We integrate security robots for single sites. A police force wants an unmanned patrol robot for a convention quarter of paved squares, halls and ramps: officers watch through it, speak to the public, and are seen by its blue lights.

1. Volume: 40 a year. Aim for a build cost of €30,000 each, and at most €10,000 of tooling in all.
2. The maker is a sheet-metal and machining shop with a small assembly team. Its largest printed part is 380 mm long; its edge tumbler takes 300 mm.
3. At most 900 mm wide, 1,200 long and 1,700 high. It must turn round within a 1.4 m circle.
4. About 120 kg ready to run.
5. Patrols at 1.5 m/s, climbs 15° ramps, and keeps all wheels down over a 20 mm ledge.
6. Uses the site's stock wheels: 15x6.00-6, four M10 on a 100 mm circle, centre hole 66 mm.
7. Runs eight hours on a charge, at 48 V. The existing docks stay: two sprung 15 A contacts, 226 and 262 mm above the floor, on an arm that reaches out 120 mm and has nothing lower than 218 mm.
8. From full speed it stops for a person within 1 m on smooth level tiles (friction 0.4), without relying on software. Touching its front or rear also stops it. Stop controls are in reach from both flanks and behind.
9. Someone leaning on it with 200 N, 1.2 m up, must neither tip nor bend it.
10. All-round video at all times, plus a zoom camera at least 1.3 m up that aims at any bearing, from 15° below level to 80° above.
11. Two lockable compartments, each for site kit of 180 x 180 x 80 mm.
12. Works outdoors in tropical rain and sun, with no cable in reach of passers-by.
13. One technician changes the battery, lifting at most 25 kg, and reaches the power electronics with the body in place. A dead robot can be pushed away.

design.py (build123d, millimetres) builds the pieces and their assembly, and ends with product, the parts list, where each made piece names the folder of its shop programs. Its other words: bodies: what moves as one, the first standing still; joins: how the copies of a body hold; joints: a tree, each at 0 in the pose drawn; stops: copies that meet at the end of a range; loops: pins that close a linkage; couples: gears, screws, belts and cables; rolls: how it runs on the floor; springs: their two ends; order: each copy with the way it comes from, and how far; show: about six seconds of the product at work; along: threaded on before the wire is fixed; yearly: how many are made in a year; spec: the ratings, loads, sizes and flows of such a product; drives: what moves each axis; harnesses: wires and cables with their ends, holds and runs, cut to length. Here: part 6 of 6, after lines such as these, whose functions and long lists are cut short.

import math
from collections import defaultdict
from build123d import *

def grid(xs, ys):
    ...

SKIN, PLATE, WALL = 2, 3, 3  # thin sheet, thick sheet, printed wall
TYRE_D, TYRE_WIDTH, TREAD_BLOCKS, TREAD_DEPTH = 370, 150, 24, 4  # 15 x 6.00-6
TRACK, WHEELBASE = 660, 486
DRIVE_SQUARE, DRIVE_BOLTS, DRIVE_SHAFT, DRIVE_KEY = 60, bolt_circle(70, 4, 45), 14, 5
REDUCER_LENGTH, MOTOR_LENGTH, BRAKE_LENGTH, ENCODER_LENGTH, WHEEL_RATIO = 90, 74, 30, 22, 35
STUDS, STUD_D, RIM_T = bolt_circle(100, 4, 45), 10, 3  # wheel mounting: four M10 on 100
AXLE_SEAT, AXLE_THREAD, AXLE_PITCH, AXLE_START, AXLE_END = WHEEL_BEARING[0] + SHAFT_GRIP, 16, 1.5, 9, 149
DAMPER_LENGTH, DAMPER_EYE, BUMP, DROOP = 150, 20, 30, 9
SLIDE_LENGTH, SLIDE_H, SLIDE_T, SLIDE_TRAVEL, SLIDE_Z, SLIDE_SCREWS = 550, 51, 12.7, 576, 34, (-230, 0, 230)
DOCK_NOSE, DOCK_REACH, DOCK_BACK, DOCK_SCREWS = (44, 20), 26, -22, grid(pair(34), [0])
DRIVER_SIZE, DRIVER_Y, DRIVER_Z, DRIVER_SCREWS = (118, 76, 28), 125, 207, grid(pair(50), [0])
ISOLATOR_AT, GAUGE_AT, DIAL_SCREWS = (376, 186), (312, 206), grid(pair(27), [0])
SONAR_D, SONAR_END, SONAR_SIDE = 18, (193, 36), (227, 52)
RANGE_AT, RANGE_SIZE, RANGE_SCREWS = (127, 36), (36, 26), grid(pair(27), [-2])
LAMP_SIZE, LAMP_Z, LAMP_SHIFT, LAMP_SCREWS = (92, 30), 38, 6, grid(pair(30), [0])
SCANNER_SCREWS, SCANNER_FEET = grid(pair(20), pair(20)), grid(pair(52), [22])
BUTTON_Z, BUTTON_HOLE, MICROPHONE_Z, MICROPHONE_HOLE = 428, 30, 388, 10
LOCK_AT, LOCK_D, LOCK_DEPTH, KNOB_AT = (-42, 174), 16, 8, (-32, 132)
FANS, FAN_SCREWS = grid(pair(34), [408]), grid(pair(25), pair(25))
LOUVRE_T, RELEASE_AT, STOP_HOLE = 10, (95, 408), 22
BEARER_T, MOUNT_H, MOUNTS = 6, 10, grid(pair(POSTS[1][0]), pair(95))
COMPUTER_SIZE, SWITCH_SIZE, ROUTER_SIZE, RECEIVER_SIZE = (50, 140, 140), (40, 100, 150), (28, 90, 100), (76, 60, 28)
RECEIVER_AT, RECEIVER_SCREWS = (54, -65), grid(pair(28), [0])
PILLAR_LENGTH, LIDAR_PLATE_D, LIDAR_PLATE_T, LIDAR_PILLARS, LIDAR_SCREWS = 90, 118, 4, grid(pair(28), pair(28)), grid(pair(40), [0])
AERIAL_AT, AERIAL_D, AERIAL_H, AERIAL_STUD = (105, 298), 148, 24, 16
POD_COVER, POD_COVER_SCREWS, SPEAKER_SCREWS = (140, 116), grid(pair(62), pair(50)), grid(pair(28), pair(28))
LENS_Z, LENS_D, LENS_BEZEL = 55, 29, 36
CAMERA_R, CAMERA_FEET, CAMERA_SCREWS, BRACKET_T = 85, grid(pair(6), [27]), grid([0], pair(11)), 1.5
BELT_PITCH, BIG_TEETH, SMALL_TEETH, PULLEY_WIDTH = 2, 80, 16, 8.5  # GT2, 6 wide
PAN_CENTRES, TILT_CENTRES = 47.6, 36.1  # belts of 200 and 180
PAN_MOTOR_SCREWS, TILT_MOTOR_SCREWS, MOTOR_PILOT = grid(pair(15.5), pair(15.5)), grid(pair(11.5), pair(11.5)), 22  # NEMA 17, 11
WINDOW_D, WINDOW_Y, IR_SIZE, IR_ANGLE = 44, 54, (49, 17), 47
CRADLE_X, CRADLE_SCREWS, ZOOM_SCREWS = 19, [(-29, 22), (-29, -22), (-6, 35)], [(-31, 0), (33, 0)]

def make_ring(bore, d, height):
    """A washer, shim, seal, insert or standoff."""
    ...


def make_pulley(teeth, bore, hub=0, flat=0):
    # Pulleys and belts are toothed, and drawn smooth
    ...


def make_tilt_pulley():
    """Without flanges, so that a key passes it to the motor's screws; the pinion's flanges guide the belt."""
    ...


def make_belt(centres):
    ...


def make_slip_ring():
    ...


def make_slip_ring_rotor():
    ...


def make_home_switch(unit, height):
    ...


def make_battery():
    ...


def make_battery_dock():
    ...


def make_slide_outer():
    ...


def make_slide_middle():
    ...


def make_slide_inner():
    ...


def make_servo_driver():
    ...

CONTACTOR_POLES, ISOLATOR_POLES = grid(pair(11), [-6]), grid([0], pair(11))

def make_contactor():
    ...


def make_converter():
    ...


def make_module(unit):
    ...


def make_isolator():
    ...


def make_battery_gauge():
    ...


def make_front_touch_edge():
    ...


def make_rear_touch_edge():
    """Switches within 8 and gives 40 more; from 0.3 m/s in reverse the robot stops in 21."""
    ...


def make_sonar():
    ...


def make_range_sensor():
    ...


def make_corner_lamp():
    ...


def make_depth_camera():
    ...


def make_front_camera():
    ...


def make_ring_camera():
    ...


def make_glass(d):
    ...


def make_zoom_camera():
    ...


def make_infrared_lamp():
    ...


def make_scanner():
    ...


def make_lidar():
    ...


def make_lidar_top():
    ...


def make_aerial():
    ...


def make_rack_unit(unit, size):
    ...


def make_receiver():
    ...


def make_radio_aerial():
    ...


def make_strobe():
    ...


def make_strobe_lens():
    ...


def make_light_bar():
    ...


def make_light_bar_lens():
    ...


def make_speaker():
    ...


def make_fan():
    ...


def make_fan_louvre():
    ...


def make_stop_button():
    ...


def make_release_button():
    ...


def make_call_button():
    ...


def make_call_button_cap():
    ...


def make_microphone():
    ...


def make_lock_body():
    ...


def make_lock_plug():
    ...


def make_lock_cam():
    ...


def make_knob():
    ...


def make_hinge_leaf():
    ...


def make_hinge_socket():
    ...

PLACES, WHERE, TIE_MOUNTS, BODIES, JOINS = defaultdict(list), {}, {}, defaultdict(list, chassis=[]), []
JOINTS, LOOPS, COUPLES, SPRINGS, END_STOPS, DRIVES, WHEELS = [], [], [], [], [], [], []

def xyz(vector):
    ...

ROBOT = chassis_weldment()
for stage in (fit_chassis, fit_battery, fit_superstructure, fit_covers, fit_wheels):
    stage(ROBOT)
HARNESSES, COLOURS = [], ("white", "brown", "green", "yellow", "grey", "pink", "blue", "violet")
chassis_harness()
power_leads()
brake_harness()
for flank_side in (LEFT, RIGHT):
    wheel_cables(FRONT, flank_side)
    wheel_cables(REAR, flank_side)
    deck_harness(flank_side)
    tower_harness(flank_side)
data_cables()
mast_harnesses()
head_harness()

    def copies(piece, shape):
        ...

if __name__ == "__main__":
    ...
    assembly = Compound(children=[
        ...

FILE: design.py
        *copies("Tilt pulley", make_tilt_pulley()),  # Tilt pulley
        *copies("Tilt pinion", make_pulley(SMALL_TEETH, 4.98, flat=2)),  # Tilt pinion
        *copies("Pan belt", make_belt(PAN_CENTRES)),  # Pan belt
        *copies("Tilt belt", make_belt(TILT_CENTRES)),  # Tilt belt
        *copies("Slip ring", make_slip_ring()),  # Slip ring
        *copies("Slip ring rotor", make_slip_ring_rotor()),  # Slip ring rotor
        *copies("Pan home switch", make_home_switch("Pan home switch", 12)),  # Pan home switch
        *copies("Tilt home switch", make_home_switch("Tilt home switch", 8)),  # Tilt home switch
        *copies("Battery", make_battery()),  # Battery
        *copies("Battery dock", make_battery_dock()),  # Battery dock
        *copies("Slide outer", make_slide_outer()),  # Slide outer
        *copies("Slide middle", make_slide_middle()),  # Slide middle
        *copies("Slide inner", make_slide_inner()),  # Slide inner
        *copies("Servo driver", make_servo_driver()),  # Servo driver
        *copies("Contactor", make_contactor()),  # Contactor
        *copies("Converter 12 V", make_converter()),  # Converter 12 V
        *copies("Converter 24 V", make_converter()),  # Converter 24 V
        *copies("Brake chopper", make_module("Brake chopper")),  # Brake chopper
        *copies("Standby battery", make_module("Standby battery")),  # Standby battery
        *copies("Isolator", make_isolator()),  # Isolator
        *copies("Battery gauge", make_battery_gauge()),  # Battery gauge
        *copies("Front touch edge", make_front_touch_edge()),  # Front touch edge
        *copies("Rear touch edge", make_rear_touch_edge()),  # Rear touch edge
        *copies("Sonar", make_sonar()),  # Sonar
        *copies("Range sensor", make_range_sensor()),  # Range sensor
        *copies("Corner lamp", make_corner_lamp()),  # Corner lamp
        *copies("Depth camera", make_depth_camera()),  # Depth camera
        *copies("Front camera", make_front_camera()),  # Front camera
        *copies("Ring camera", make_ring_camera()),  # Ring camera
        *copies("Ring glass", make_glass(LENS_D)),  # Ring glass
        *copies("Head glass", make_glass(WINDOW_D)),  # Head glass
        *copies("Zoom camera", make_zoom_camera()),  # Zoom camera
        *copies("Infrared lamp", make_infrared_lamp()),  # Infrared lamp
        *copies("Scanner", make_scanner()),  # Scanner
        *copies("Lidar", make_lidar()),  # Lidar
        *copies("Lidar top", make_lidar_top()),  # Lidar top
        *copies("Aerial", make_aerial()),  # Aerial
        *copies("Aerial gasket", make_ring(AERIAL_STUD, AERIAL_D, 3)),  # Aerial gasket
        *copies("Radio aerial", make_radio_aerial()),  # Radio aerial
        *copies("Navigation computer", make_rack_unit("Navigation computer", COMPUTER_SIZE)),  # Navigation computer
        *copies("Video computer", make_rack_unit("Video computer", COMPUTER_SIZE)),  # Video computer
        *copies("Ethernet switch", make_rack_unit("Ethernet switch", SWITCH_SIZE)),  # Ethernet switch
        *copies("Router", make_rack_unit("Router", ROUTER_SIZE)),  # Router
        *copies("Receiver", make_receiver()),  # Receiver
        *copies("Strobe", make_strobe()),  # Strobe
        *copies("Strobe lens", make_strobe_lens()),  # Strobe lens
        *copies("Light bar", make_light_bar()),  # Light bar
        *copies("Light bar lens", make_light_bar_lens()),  # Light bar lens
        *copies("Speaker", make_speaker()),  # Speaker
        *copies("Fan", make_fan()),  # Fan
        *copies("Fan louvre", make_fan_louvre()),  # Fan louvre
        *copies("Stop button", make_stop_button()),  # Stop button
        *copies("Release button", make_release_button()),  # Release button
        *copies("Call button", make_call_button()),  # Call button
        *copies("Call button cap", make_call_button_cap()),  # Call button cap
        *copies("Microphone", make_microphone()),  # Microphone
        *copies("Lock body", make_lock_body()),  # Lock body
        *copies("Lock plug", make_lock_plug()),  # Lock plug
        *copies("Lock cam", make_lock_cam()),  # Lock cam
        *copies("Knob", make_knob()),  # Knob
        *copies("Hinge leaf", make_hinge_leaf()),  # Hinge leaf
        *copies("Hinge socket", make_hinge_socket()),  # Hinge socket
    ])


# ---------------------------------------------------------------- the product

COARSE_PITCH = {2.5: 0.45, 3: 0.5, 4: 0.7, 5: 0.8, 6: 1, 8: 1.25, 10: 1.5}
STEEL, SHEET, ALLOY, BLACK, WHITE = "mild steel S235", "aluminium 5052-H32", "aluminium 6061-T6", "black paint", "white paint"
WHEEL = "tubeless wheel 15x6.00-6 on a pressed steel rim, four holes on 100"
REDUCER = "planetary gearbox 60 mm, two stages, 35:1, 44 N m rated, 88 peak, with clamp hub"
SERVO = "servo motor 60 mm 48 V 400 W 3000 rpm with 1.3 N m spring brake, coil 12 V, and 17-bit absolute BiSS encoder"
DAMPER = "hydraulic damper 150 between eyes, 39 stroke, with bump stop"
PAN_MOTOR, TILT_MOTOR = "stepper motor NEMA 17, 0.22 N m 0.8 A", "stepper motor NEMA 11, 0.11 N m 0.6 A"
SLIP_RING = "capsule slip ring 22 mm, 18 ways 2 A, flying leads with two screened pairs for 100BASE-T"
SLIDE = "telescopic ball slide 12.7x51x550, travel 576, hold-in and hold-out detents that let go at 30 N, 60 kg a pair"
LIDAR = "3D lidar, 16 channels, 12 V 8 W, Ethernet"
AERIAL, CALL_BUTTON = "GNSS survey antenna 148 with gasket", "push button 30 mm, vandal-proof"
STROBE, LIGHT_BAR = "LED strobe lamp, blue, 12 V 5 W", "LED light bar, six lamps, 12 V 6 W"
FLANGED_BEARING, SMALL_BEARING = "flanged ball bearing F6801-2RS 12x21x5", "ball bearing MR106 6x10x2.5"
LOCK, HINGE = "quarter-turn cam lock M16", "bond-on pivot hinge"


def made(folder, material, finish):
    return {"folder": folder, "material": material, "finish": finish}


def bought(name, finish, grams, **more):
    return {"bought": name, "finish": finish, "grams": grams, **more}


def tapped(d, start, end, points=((0, 0),), plane=Plane.XY, pitch=None):
    return [{"male": False, "d": d, "pitch": pitch or COARSE_PITCH[d], "from": xyz(plane.from_local_coords((x, y, start))),
             "to": xyz(plane.from_local_coords((x, y, end)))} for x, y in points]


def screwed(d, start, end, pitch=None):
    return [{**thread, "male": True} for thread in tapped(d, start, end, pitch=pitch)]


def set_screw_hole(bore, hub):
    return tapped(3, hub / 2, bore / 2, [(0, PULLEY_WIDTH + 3.5)], Plane.YZ)


product = {
    "name": "Police patrol robot",
    "yearly": 40,
    "pieces": {
        "Front wall": made("front_wall", STEEL, BLACK),
        "Rear wall": made("rear_wall", STEEL, BLACK),
        "Left wall": made("left_wall", STEEL, BLACK),
        "Right wall": made("right_wall", STEEL, BLACK),
        "Shelf": made("shelf", STEEL, BLACK),
        "Brace": made("brace", STEEL, BLACK),
        "Cheek": made("cheek", SHEET, BLACK),
        "Damper boss": made("damper_boss", STEEL, BLACK),
        "Bumper bar": made("bumper_bar", STEEL, BLACK),
        "Left bumper arm": made("left_bumper_arm", STEEL, BLACK),
        "Right bumper arm": made("right_bumper_arm", STEEL, BLACK),

        "Rear bumper arm": made("rear_bumper_arm", STEEL, BLACK),
        "Front lead tube": made("front_lead_tube", STEEL, BLACK),
        "Rear lead tube": made("rear_lead_tube", STEEL, BLACK),
        "Swing arm": made("swing_arm", STEEL, BLACK),
        "Arch shield": made("arch_shield", SHEET, BLACK),
        "Yoke": made("yoke", "structural steel S355", "zinc steel"),
        "Home flag": made("home_flag", "stainless steel 304", "stainless steel"),
        "Cover rib": made("cover_rib", ALLOY, BLACK),
        "Centre spacer": made("centre_spacer", STEEL, "zinc steel"),
        "Bearing spacer": made("bearing_spacer", STEEL, "zinc steel"),
        "End spacer": made("end_spacer", "steel C45", "blackened steel"),
        "Hub housing": made("hub_housing", ALLOY, "black anodised"),
        "Axle": made("axle", "alloy steel 42CrMo4", "blackened steel"),
        "Pivot shaft": made("pivot_shaft", "hardened shaft steel", "steel"),
        "Spring": made("spring", "spring steel", "red paint"),
        "Hub": made("hub", "aluminium 7075-T6", "dark grey anodised"),
        "Pivot sleeve": made("pivot_sleeve", ALLOY, "aluminium"),
        "Frame foot": made("frame_foot", ALLOY, "aluminium"),
        "Frame post": made("frame_post", ALLOY, "aluminium"),
        "Deck post": made("deck_post", SHEET, WHITE),
        "Guide pin": made("guide_pin", ALLOY, "aluminium"),
        "Tray bearer": made("tray_bearer", ALLOY, "aluminium"),
        "Frame top": made("frame_top", ALLOY, "aluminium"),
        "Mast": made("mast", ALLOY, "aluminium"),
        "Mast flange": made("mast_flange", ALLOY, "aluminium"),
        "Lidar plate": made("lidar_plate", ALLOY, "aluminium"),
        "Pan spindle": made("pan_spindle", ALLOY, "aluminium"),
        "Drive trunnion": made("drive_trunnion", ALLOY, "aluminium"),
        "Cable trunnion": made("cable_trunnion", ALLOY, "aluminium"),
        "Pulley hub": made("pulley_hub", "stainless steel 304", "stainless steel"),
        "Head plate": made("head_plate", ALLOY, "black anodised"),
        "Pan base": made("pan_base", ALLOY, WHITE),
        "Belly pan": made("belly_pan", SHEET, BLACK),
        "Battery cover": made("battery_cover", SHEET, BLACK),
        "Service cover": made("service_cover", SHEET, BLACK),
        "Scanner bracket": made("scanner_bracket", SHEET, BLACK),
        "Drawer": made("drawer", SHEET, "aluminium"),
        "Battery strap": made("battery_strap", SHEET, "aluminium"),
        "Battery stop": made("battery_stop", SHEET, "aluminium"),
        "Dock bracket": made("dock_bracket", SHEET, "aluminium"),
        "Computer tray": made("computer_tray", SHEET, "aluminium"),
        "Board tray": made("board_tray", SHEET, "aluminium"),
        "Camera bracket": made("camera_bracket", SHEET, "aluminium"),
        "Cradle": made("cradle", SHEET, "aluminium"),
        "Top plate": made("top_plate", SHEET, WHITE),
        "Deck top": made("deck_top", SHEET, WHITE),
        "Deck front": made("deck_front", SHEET, WHITE),
        "Left deck corner": made("left_deck_corner", SHEET, WHITE),
        "Right deck corner": made("right_deck_corner", SHEET, WHITE),
        "Upper nose": made("upper_nose", SHEET, WHITE),
        "Lower nose": made("lower_nose", SHEET, WHITE),
        "Left tower side": made("left_tower_side", SHEET, WHITE),
        "Right tower side": made("right_tower_side", SHEET, WHITE),
        "Tower back": made("tower_back", SHEET, WHITE),
        "Rear door": made("rear_door", SHEET, WHITE),
        "Left locker": made("left_locker", SHEET, WHITE),
        "Right locker": made("right_locker", SHEET, WHITE),
        "Hatch": made("hatch", SHEET, WHITE),
        "Hatch stop": made("hatch_stop", SHEET, WHITE),
        "Pod cover": made("pod_cover", SHEET, WHITE),
        "Camera niche": made("camera_niche", "PA12", WHITE),
        "Side skirt": made("side_skirt", "PA12", WHITE),
        "Front cap": made("front_cap", "PA12", WHITE),
        "Rear cap": made("rear_cap", "PA12", WHITE),
        "Left pod": made("left_pod", "PA12", WHITE),
        "Right pod": made("right_pod", "PA12", WHITE),
        "Neck": made("neck", "PA12", WHITE),
        "Camera ring": made("camera_ring", "PA12", WHITE),
        "Collar": made("collar", "PA12", WHITE),
        "Fork cover": made("fork_cover", "PA12", WHITE),
        "Right fork cover": made("right_fork_cover", "PA12", WHITE),
        "Ball": made("ball", "PA12", WHITE),
        "Ball cover": made("ball_cover", "PA12", WHITE),
        "Slot liner": made("slot_liner", "PA12", BLACK),
        "Contact panel": made("contact_panel", "acetal (POM)", "black plastic"),
        "Drawer rail": made("drawer_rail", SHEET, "aluminium"),
        "Contact bar": made("contact_bar", "copper", "nickel"),
        "Hatch pane": made("hatch_pane", "acrylic", "#59616a plastic"),
        "Cap pane": made("cap_pane", "acrylic", "#15171f plastic"),
        "Lamp window": made("lamp_window", "resin", "#2b2b30 plastic"),
        "Vent filter": made("vent_filter", "foam", "black foam"),
        "Door filter": made("door_filter", "foam", "black foam"),
        "Roof seal": made("roof_seal", "foam", "black foam"),
        "Scanner seal": made("scanner_seal", "foam", "black foam"),
        "Deck dam": made("deck_dam", "foam", "black foam"),
        "Cover gasket": made("cover_gasket", "foam", "black foam"),
        "Door gasket": made("door_gasket", "foam", "black foam"),
        "Service gasket": made("service_gasket", "foam", "black foam"),
        "Battery pad": made("battery_pad", "foam", "black foam"),
        "Power board": made("power_board", "FR4", "green plastic"),
        "Safety board": made("safety_board", "FR4", "green plastic"),
        "Head board": made("head_board", "FR4", "green plastic"),
        "Rear bumper bar": made("rear_bumper_bar", STEEL, BLACK),
        "Trough end": made("trough_end", SHEET, BLACK),
        "Arch wiper": made("arch_wiper", "felt", "black felt"),
        "Power tray": made("power_tray", SHEET, "aluminium"),
        "Pod bearer": made("pod_bearer", SHEET, WHITE),
        "Ring plate": made("ring_plate", ALLOY, "aluminium"),
        "Upper slot cover": made("upper_slot_cover", SHEET, "grey paint"),
        "Lower slot cover": made("lower_slot_cover", SHEET, "grey paint"),
        "Cap screw M3x16": {"bought": "ISO4762 M3x16"},
        "Cap screw M4x25": {"bought": "ISO4762 M4x25"},
        "Cap screw M5x16": {"bought": "ISO4762 M5x16"},
        "Cap screw M5x35": {"bought": "ISO4762 M5x35"},
        "Cap screw M6x16": {"bought": "ISO4762 M6x16"},
        "Cap screw M6x20": {"bought": "ISO4762 M6x20"},
        "Cap screw M6x35": {"bought": "ISO4762 M6x35"},
        "Button screw M2.5x6": {"bought": "ISO7380 M2.5x6", "finish": "stainless steel"},
        "Button screw M3x6": {"bought": "ISO7380 M3x6", "finish": "stainless steel"},
        "Button screw M3x8": {"bought": "ISO7380 M3x8", "finish": "stainless steel"},
        "Button screw M3x12": {"bought": "ISO7380 M3x12", "finish": "stainless steel"},
        "Button screw M4x6": {"bought": "ISO7380 M4x6", "finish": "stainless steel"},
        "Button screw M4x8": {"bought": "ISO7380 M4x8", "finish": "stainless steel"},
        "Button screw M4x10": {"bought": "ISO7380 M4x10", "finish": "stainless steel"},
        "Button screw M4x20": {"bought": "ISO7380 M4x20", "finish": "stainless steel"},
        "Button screw M5x8": {"bought": "ISO7380 M5x8", "finish": "stainless steel"},
        "Button screw M5x12": {"bought": "ISO7380 M5x12", "finish": "stainless steel"},
        "Button screw M10x20": {"bought": "ISO7380 M10x20", "finish": "blackened steel"},
        "Black screw M4x10": {"bought": "ISO7380 M4x10", "finish": "blackened steel"},
        "Black screw M5x8": {"bought": "ISO7380 M5x8", "finish": "blackened steel"},
        "Black screw M6x12": {"bought": "ISO7380 M6x12", "finish": "blackened steel"},
        "Countersunk screw M4x10": {"bought": "ISO10642 M4x10"},
        "Set screw M3x4": {"bought": "ISO4026 M3x4"},
        "Tapping screw": {"bought": "TAPPING 2.9x9.5"},
        "Long tapping screw": {"bought": "TAPPING 2.9x13"},
        "Collar O-ring": {"bought": "ORING 115x3"},
        "Clinch nut M4": {"bought": "CLINCH M4"},
        "Clinch nut M5": {"bought": "CLINCH M5"},
        "Clinch nut M6": {"bought": "CLINCH M6"},
        "Standoff": {"bought": "STANDOFF M3x10"},
        "Insert M4": {"bought": "INSERT M4x6"},
        "Insert M6": {"bought": "INSERT M6x12"},
        "Wheel nut": {"bought": "ISO4032 M10"},
        "Axle washer": {"bought": "ISO7089 M16"},
        "Panel nut M10": {"bought": "ISO4035 M10x0.75"},
        "Wheel bearing inner ring": {"bought": "BEARING 6205"},
        "Wheel bearing outer ring": {"bought": "BEARING 6205"},
        "Pivot bearing inner ring": {"bought": "BEARING 6004"},
        "Pivot bearing outer ring": {"bought": "BEARING 6004"},
        "Pan bearing inner ring": {"bought": "BEARING 6805"},
        "Pan bearing outer ring": {"bought": "BEARING 6805"},
        "Tilt bearing inner ring": bought(FLANGED_BEARING, "steel", 2.5),
        "Tilt bearing outer ring": bought(FLANGED_BEARING, "steel", 4.5),
        "Pilot bearing inner ring": bought(SMALL_BEARING, "steel", 0.2),
        "Pilot bearing outer ring": bought(SMALL_BEARING, "steel", 0.4),
        "Axle nut": bought("thin all-metal lock nut M16x1.5", "zinc steel", 20, threads=tapped(AXLE_THREAD, 0, 8, pitch=AXLE_PITCH)),
        "Wide washer": bought("large washer ISO 7093 6.4x18x1.6", "zinc steel", 2.8),
        "Keyhole stud": bought("self-clinching keyhole stud, knurled shank 5.4", "stainless steel", 1.5),
        "Terminal screw M4x6": bought("terminal screw M4x6 with captive spring washer", "nickel", 1.7, threads=screwed(4, 0, -6)),
        "Drive sleeve": bought("rubber coupling sleeve 8.7x12.5x8", "black rubber", 0.6, material="rubber NBR"),
        "Spindle boot": bought("right-angle cable boot for a 16 neck, outlet 4", "black rubber", 2, material="rubber EPDM"),
        "Battery buffer": bought("self-adhesive rubber buffer 20x5", "black rubber", 1.5, material="rubber EPDM"),
        "Bar grommet": bought("grommet for a 10 hole in a 2 wall", "black rubber", 0.6, material="rubber EPDM"),
        "Panel nut M16": bought("panel nut M16x1", "nickel", 4, threads=tapped(16, 0, 4, pitch=1)),
        "Sonar nut": bought("panel nut M18x1", "black plastic", 2, threads=tapped(SONAR_D, 0, 4, pitch=1)),
        "Panel nut M22": bought("panel nut M22x1", "black plastic", 3, threads=tapped(STOP_HOLE, 0, 5, pitch=1)),
        "Panel nut M30": bought("panel nut M30x1", "nickel", 14, threads=tapped(BUTTON_HOLE, 0, 5, pitch=1)),
        "Shoulder screw": bought("shoulder screw ISO 7379 10x20 M8", "blackened steel", 27, threads=screwed(8, -DAMPER_EYE, -DAMPER_EYE - 13)),
        "Wheel stud": bought("knurled wheel stud M10x25", "zinc steel", 19, threads=screwed(STUD_D, -11, -25)),
        "Hub key": bought("parallel key DIN 6885 A 6x6x32", "steel", 9),
        "Housing circlip": bought("circlip DIN 472 52x2", "blackened steel", 8, material="spring steel", flexible=True),
        "Spindle circlip": bought("circlip DIN 471 25x1.2", "blackened steel", 2, material="spring steel", flexible=True),
        "Lip seal": bought("shaft seal DIN 3760 32x52x7", "black rubber", 16, material="rubber NBR"),
        "Pan seal": bought("V-ring seal V-55A, for shafts of 53 to 58", "black rubber", 5, material="rubber NBR"),
        "Trunnion shim": bought("bearing shim washer 12x14.6x1.5", "stainless steel", 0.6),
        "Pillar": bought("hexagon spacer M4x90, male and female", "zinc steel", 38,
                         threads=screwed(4, 0, -6) + tapped(4, PILLAR_LENGTH, PILLAR_LENGTH - 10)),
        "Rubber mount": bought("vibration mount 15x10 M4, stud and nut", "black rubber", 6,
                               threads=screwed(4, 0, -8) + tapped(4, MOUNT_H, MOUNT_H - 6)),
        "Grommet": bought("grommet for a 40 hole", "black rubber", 4, material="rubber EPDM"),
        "Lead grommet": bought("grommet for a 10 hole", "black rubber", 0.7, material="rubber EPDM"),
        "Tie mount": bought("self-adhesive cable tie mount 16x16", "black plastic", 0.7, material="PA6"),
        "Tie saddle": bought("cable tie stand-off 12x12x11 with M4 insert", "black plastic", 2, material="PA6", threads=tapped(4, 0, 6.5)),
        "Tube plug": bought("ribbed tube plug 25x25", "black plastic", 4, material="LDPE"),
        "Hub cap": bought("snap-on hub cap 66, with an inner bead", "dark grey plastic", 12, material="LDPE", flexible=True),
        "Tyre": bought(WHEEL, "black rubber", 2200, material="rubber NR"),
        "Rim": bought(WHEEL, "zinc steel", 1500, material="steel DC01"),
        "Valve": bought(WHEEL, "black rubber", 8, material="rubber EPDM"),
        "Reducer": bought(REDUCER, "aluminium", 700,
                          threads=tapped(5, 0, -12, DRIVE_BOLTS) + tapped(5, -REDUCER_LENGTH, 12 - REDUCER_LENGTH, DRIVE_BOLTS)),
        "Planet carrier": bought(REDUCER, "steel", 450),
        "Sun shaft": bought(REDUCER, "steel", 120),
        "Wheel motor": bought(SERVO, BLACK, 800),
        "Wheel rotor": bought(SERVO, "steel", 400),
        "Wheel brake": bought(SERVO, "aluminium", 380),
        "Wheel encoder": bought(SERVO, "black plastic", 70),
        "Damper body": bought(DAMPER, "black anodised", 130, threads=screwed(30, -19, -50, 1.5)),
        "Damper rod": bought(DAMPER, "chrome", 110),
        "Bump stop": bought(DAMPER, "black rubber", 4, material="rubber NR"),
        "Preload ring": bought("slotted ring nut M30x1.5", "aluminium", 16, threads=tapped(30, 0, 8, pitch=1.5)),
        "Pan motor": bought(PAN_MOTOR, BLACK, 120, threads=tapped(3, 0, -5, PAN_MOTOR_SCREWS)),
        "Pan rotor": bought(PAN_MOTOR, "steel", 50),
        "Tilt motor": bought(TILT_MOTOR, BLACK, 110, threads=tapped(2.5, 0, -5, TILT_MOTOR_SCREWS)),
        "Tilt rotor": bought(TILT_MOTOR, "steel", 40),
        "Pan pulley": bought("timing pulley GT2 80 teeth, bore 20", "aluminium", 48, threads=set_screw_hole(20, 30)),
        "Pan pinion": bought("timing pulley GT2 16 teeth, bore 5", "aluminium", 4, threads=set_screw_hole(5, 13)),
        "Tilt pulley": bought("timing pulley GT2 80 teeth, without flanges, D-bore 12", "aluminium", 43),
        "Tilt pinion": bought("timing pulley GT2 16 teeth, press-on D-bore 5", "aluminium", 2),
        "Pan belt": bought("timing belt GT2 200x6", "black rubber", 2, material="rubber CR"),
        "Tilt belt": bought("timing belt GT2 180x6", "black rubber", 2, material="rubber CR"),
        "Slip ring": bought(SLIP_RING, "black plastic", 20),
        "Slip ring rotor": bought(SLIP_RING, "black plastic", 8),
        "Pan home switch": bought("reflective optical switch 12 V, 12 high", "black plastic", 2),
        "Tilt home switch": bought("reflective optical switch 12 V, 8 high", "black plastic", 2),
        "Battery": bought("LiFePO4 battery pack 51.2 V 40 Ah, 50 A and 100 A for 10 s, with BMS protection on CAN, 120 ohm bus terminator, "
                          "thermistor, 50 A fuse, separate reverse-blocking charge port with 20 A fuse, and blind-mate socket", "#27476e paint", 18500),
        "Battery dock": bought("floating blind-mate plug, two poles 75 A, two poles 25 A and two signal contacts", "black plastic", 140,
                               threads=tapped(4, 0, -8, DOCK_SCREWS) + tapped(5, DOCK_BACK, DOCK_BACK + 10, ISOLATOR_POLES)),
        "Slide outer": bought(SLIDE, "zinc steel", 300, threads=tapped(4, SLIDE_T, SLIDE_T - 3, grid(SLIDE_SCREWS, [0]))),
        "Slide middle": bought(SLIDE, "zinc steel", 280),
        "Slide inner": bought(SLIDE, "zinc steel", 190, threads=tapped(4, 0, 5, grid(SLIDE_SCREWS, [0]))),
        "Servo driver": bought("servo driver 48 V 12 A, 20 A peak, CANopen, BiSS", "dark grey paint", 320, threads=tapped(4, 0, 9, DRIVER_SCREWS)),
        "Contactor": bought("DC contactor 100 A 100 V, coil 12 V 3 W", "black plastic", 190, threads=tapped(5, 48, 38, CONTACTOR_POLES)),
        "Converter 12 V": bought("DC-DC converter 48 V to 12 V 120 W", "aluminium", 300),
        "Converter 24 V": bought("DC-DC converter 48 V to 24 V 120 W", "aluminium", 300),
        "Brake chopper": bought("brake chopper, clamps at 60 V, with 5 ohm resistor for 500 J", "aluminium", 160),
        "Standby battery": bought("standby battery 12 V 1.5 Ah with charger, BMS protection and 3 A fuse", "black plastic", 170),
        "Isolator": bought("battery isolator switch 60 V 100 A", "yellow plastic", 130,
                           threads=tapped(3, 0, -8, DIAL_SCREWS) + tapped(5, -30, -20, ISOLATOR_POLES)),
        "Battery gauge": bought("battery gauge display 48 V 0.3 W", "#3d8fe0 plastic", 25, threads=tapped(3, 0, -8, DIAL_SCREWS)),
        "Front touch edge": bought("self-adhesive safety edge 28x26, 664 long, 8k2", "black rubber", 300, material="rubber EPDM"),
        "Rear touch edge": bought("self-adhesive foam safety bumper 28x60, 520 long, mitred, 8k2", "black rubber", 280, material="rubber EPDM"),
        "Sonar": bought("ultrasonic sensor M18 12 V 0.3 W, RS-485", "black plastic", 18, threads=screwed(SONAR_D, 0, -26, 1)),
        "Range sensor": bought("infrared range sensor 12 V 0.6 W, RS-485", "black plastic", 22, threads=tapped(3, -SKIN, -SKIN - 7, RANGE_SCREWS)),
        "Corner lamp": bought("LED marker lamp, red, 12 V 1 W", "#c01828 plastic", 28, threads=tapped(3, 0, 7, LAMP_SCREWS)),
        "Depth camera": bought("stereo depth camera, USB 5 V 2 W", "black plastic", 70),
        "Front camera": bought("camera module 1080p, USB 5 V 1 W", "black plastic", 25),
        "Ring camera": bought("camera module 720p with 90 degree lens, power over coax 1 W", "black plastic", 40, threads=tapped(3, 0, 8, CAMERA_SCREWS)),
        "Ring glass": bought("coated glass window 29x2", "#0d0f16 plastic", 3, material="glass"),
        "Head glass": bought("coated glass window 44x2", "#0d0f16 plastic", 8, material="glass"),
        "Zoom camera": bought("IP zoom camera block 20x 1080p 12 V 4 W", "dark grey paint", 190,
                              threads=tapped(3, CRADLE_X, CRADLE_X - 6, ZOOM_SCREWS, Plane.YZ)),
        "Infrared lamp": bought("infrared illuminator 12 V 1 W", "#2b2b30 plastic", 8),
        "Scanner": bought("2D laser scanner 12 V 3 W, Ethernet, two PNP protective-field outputs and a field-select input", "black plastic", 130,
                          threads=tapped(3, 0, 8, SCANNER_SCREWS)),
        "Lidar": bought(LIDAR, "#0b1a33 plastic", 650, threads=tapped(4, 0, 8, LIDAR_SCREWS)),
        "Lidar top": bought(LIDAR, "#55595e paint", 180),
        "Aerial": bought(AERIAL, "white plastic", 340, threads=screwed(AERIAL_STUD, 0, -16, 1)),
        "Aerial gasket": bought(AERIAL, "black rubber", 50, material="rubber EPDM"),
        "Radio aerial": bought("self-adhesive LTE and WLAN antenna", "black plastic", 15),
        "Navigation computer": bought("fanless computer 24 V 35 W with CAN", "dark grey paint", 1100),
        "Video computer": bought("video computer 24 V 45 W with six camera inputs and audio amplifier", "dark grey paint", 1100),
        "Ethernet switch": bought("Ethernet switch, 6 ports, 12 V 4 W", "#27476e paint", 400),
        "Router": bought("LTE and WLAN router 12 V 6 W", "aluminium", 250),
        "Receiver": bought("two-antenna GNSS receiver with attitude unit, USB 5 V 2 W", "red anodised", 150,
                           threads=tapped(4, 0, 7, RECEIVER_SCREWS)),
        "Strobe": bought(STROBE, "light grey paint", 90),
        "Strobe lens": bought(STROBE, "#2a55ff plastic", 7),
        "Light bar": bought(LIGHT_BAR, "light grey paint", 80),
        "Light bar lens": bought(LIGHT_BAR, "chrome", 6),
        "Speaker": bought("waterproof loudspeaker 66 mm 8 ohm 10 W", "black plastic", 130, threads=tapped(3, 0, -7, SPEAKER_SCREWS)),
        "Fan": bought("fan 60x20 12 V 1.5 W", "black plastic", 50, threads=tapped(4, 0, -20, FAN_SCREWS)),
        "Fan louvre": bought("rain louvre 60 with filter mat", "white plastic", 18, material="ABS"),
        "Stop button": bought("emergency stop button 22 mm, two NC contacts 3 A", "red plastic", 45, threads=screwed(STOP_HOLE, 0, -32, 1)),
        "Release button": bought("push button 22 mm, one NO contact 6 A", "yellow plastic", 30, threads=screwed(STOP_HOLE, 0, -32, 1)),
        "Call button": bought(CALL_BUTTON, "#1b2a5a paint", 50, threads=screwed(BUTTON_HOLE, 0, -26, 1)),
        "Call button cap": bought(CALL_BUTTON, "stainless steel", 10),
        "Microphone": bought("panel microphone M10", "black plastic", 5, threads=screwed(MICROPHONE_HOLE, 0, -16, 0.75)),
        "Lock body": bought(LOCK, "chrome", 12, threads=screwed(LOCK_D, 0, -LOCK_DEPTH, 1)),
        "Lock plug": bought(LOCK, "chrome", 8, threads=tapped(4, -LOCK_DEPTH - SKIN, 0)),
        "Lock cam": bought("offset cam 30 for a cam lock", "zinc steel", 8),
        "Knob": bought("knob 18 with M4 thread", "chrome", 18, threads=tapped(4, 0, 8)),
        "Hinge leaf": bought(HINGE, "aluminium", 8),
        "Hinge socket": bought(HINGE, "aluminium", 8),
    },
    "bodies": dict(BODIES),
    # Under "press" stand also clinch nuts, standoffs and studs, which the sheet flows into, and knurled inserts, which are set hot.
    # Machine screws take medium threadlocker; the seams of cap, pods, head plate and ball take non-setting sealant
    "joins": JOINS,
    "joints": JOINTS,
    "loops": LOOPS,
    "stops": END_STOPS,
    "springs": SPRINGS,
    "couples": COUPLES,
    "drives": DRIVES,
    "rolls": {"along": [0, -1, 0], "wheels": WHEELS},
    "harnesses": HARNESSES,
    "order": ROBOT.steps,
    "show": [{"light": True, "seconds": 0.4},
             {"move": {"roll": 700, "pan": 60}, "seconds": 1.8},
             {"move": {"pan": -120, "tilt": 60}, "seconds": 1.8},
             {"move": {"pan": 0, "tilt": -15}, "seconds": 1.2},
             {"move": {"roll": 0, "tilt": 0}, "seconds": 1.6}],
    "spec": {"grams": 120000, "size": [TRACK + TYRE_WIDTH, None, 1500], "volts": 48, "run_hours": 8, "mates": [["Hub-1", "PCD 100"]]},
}
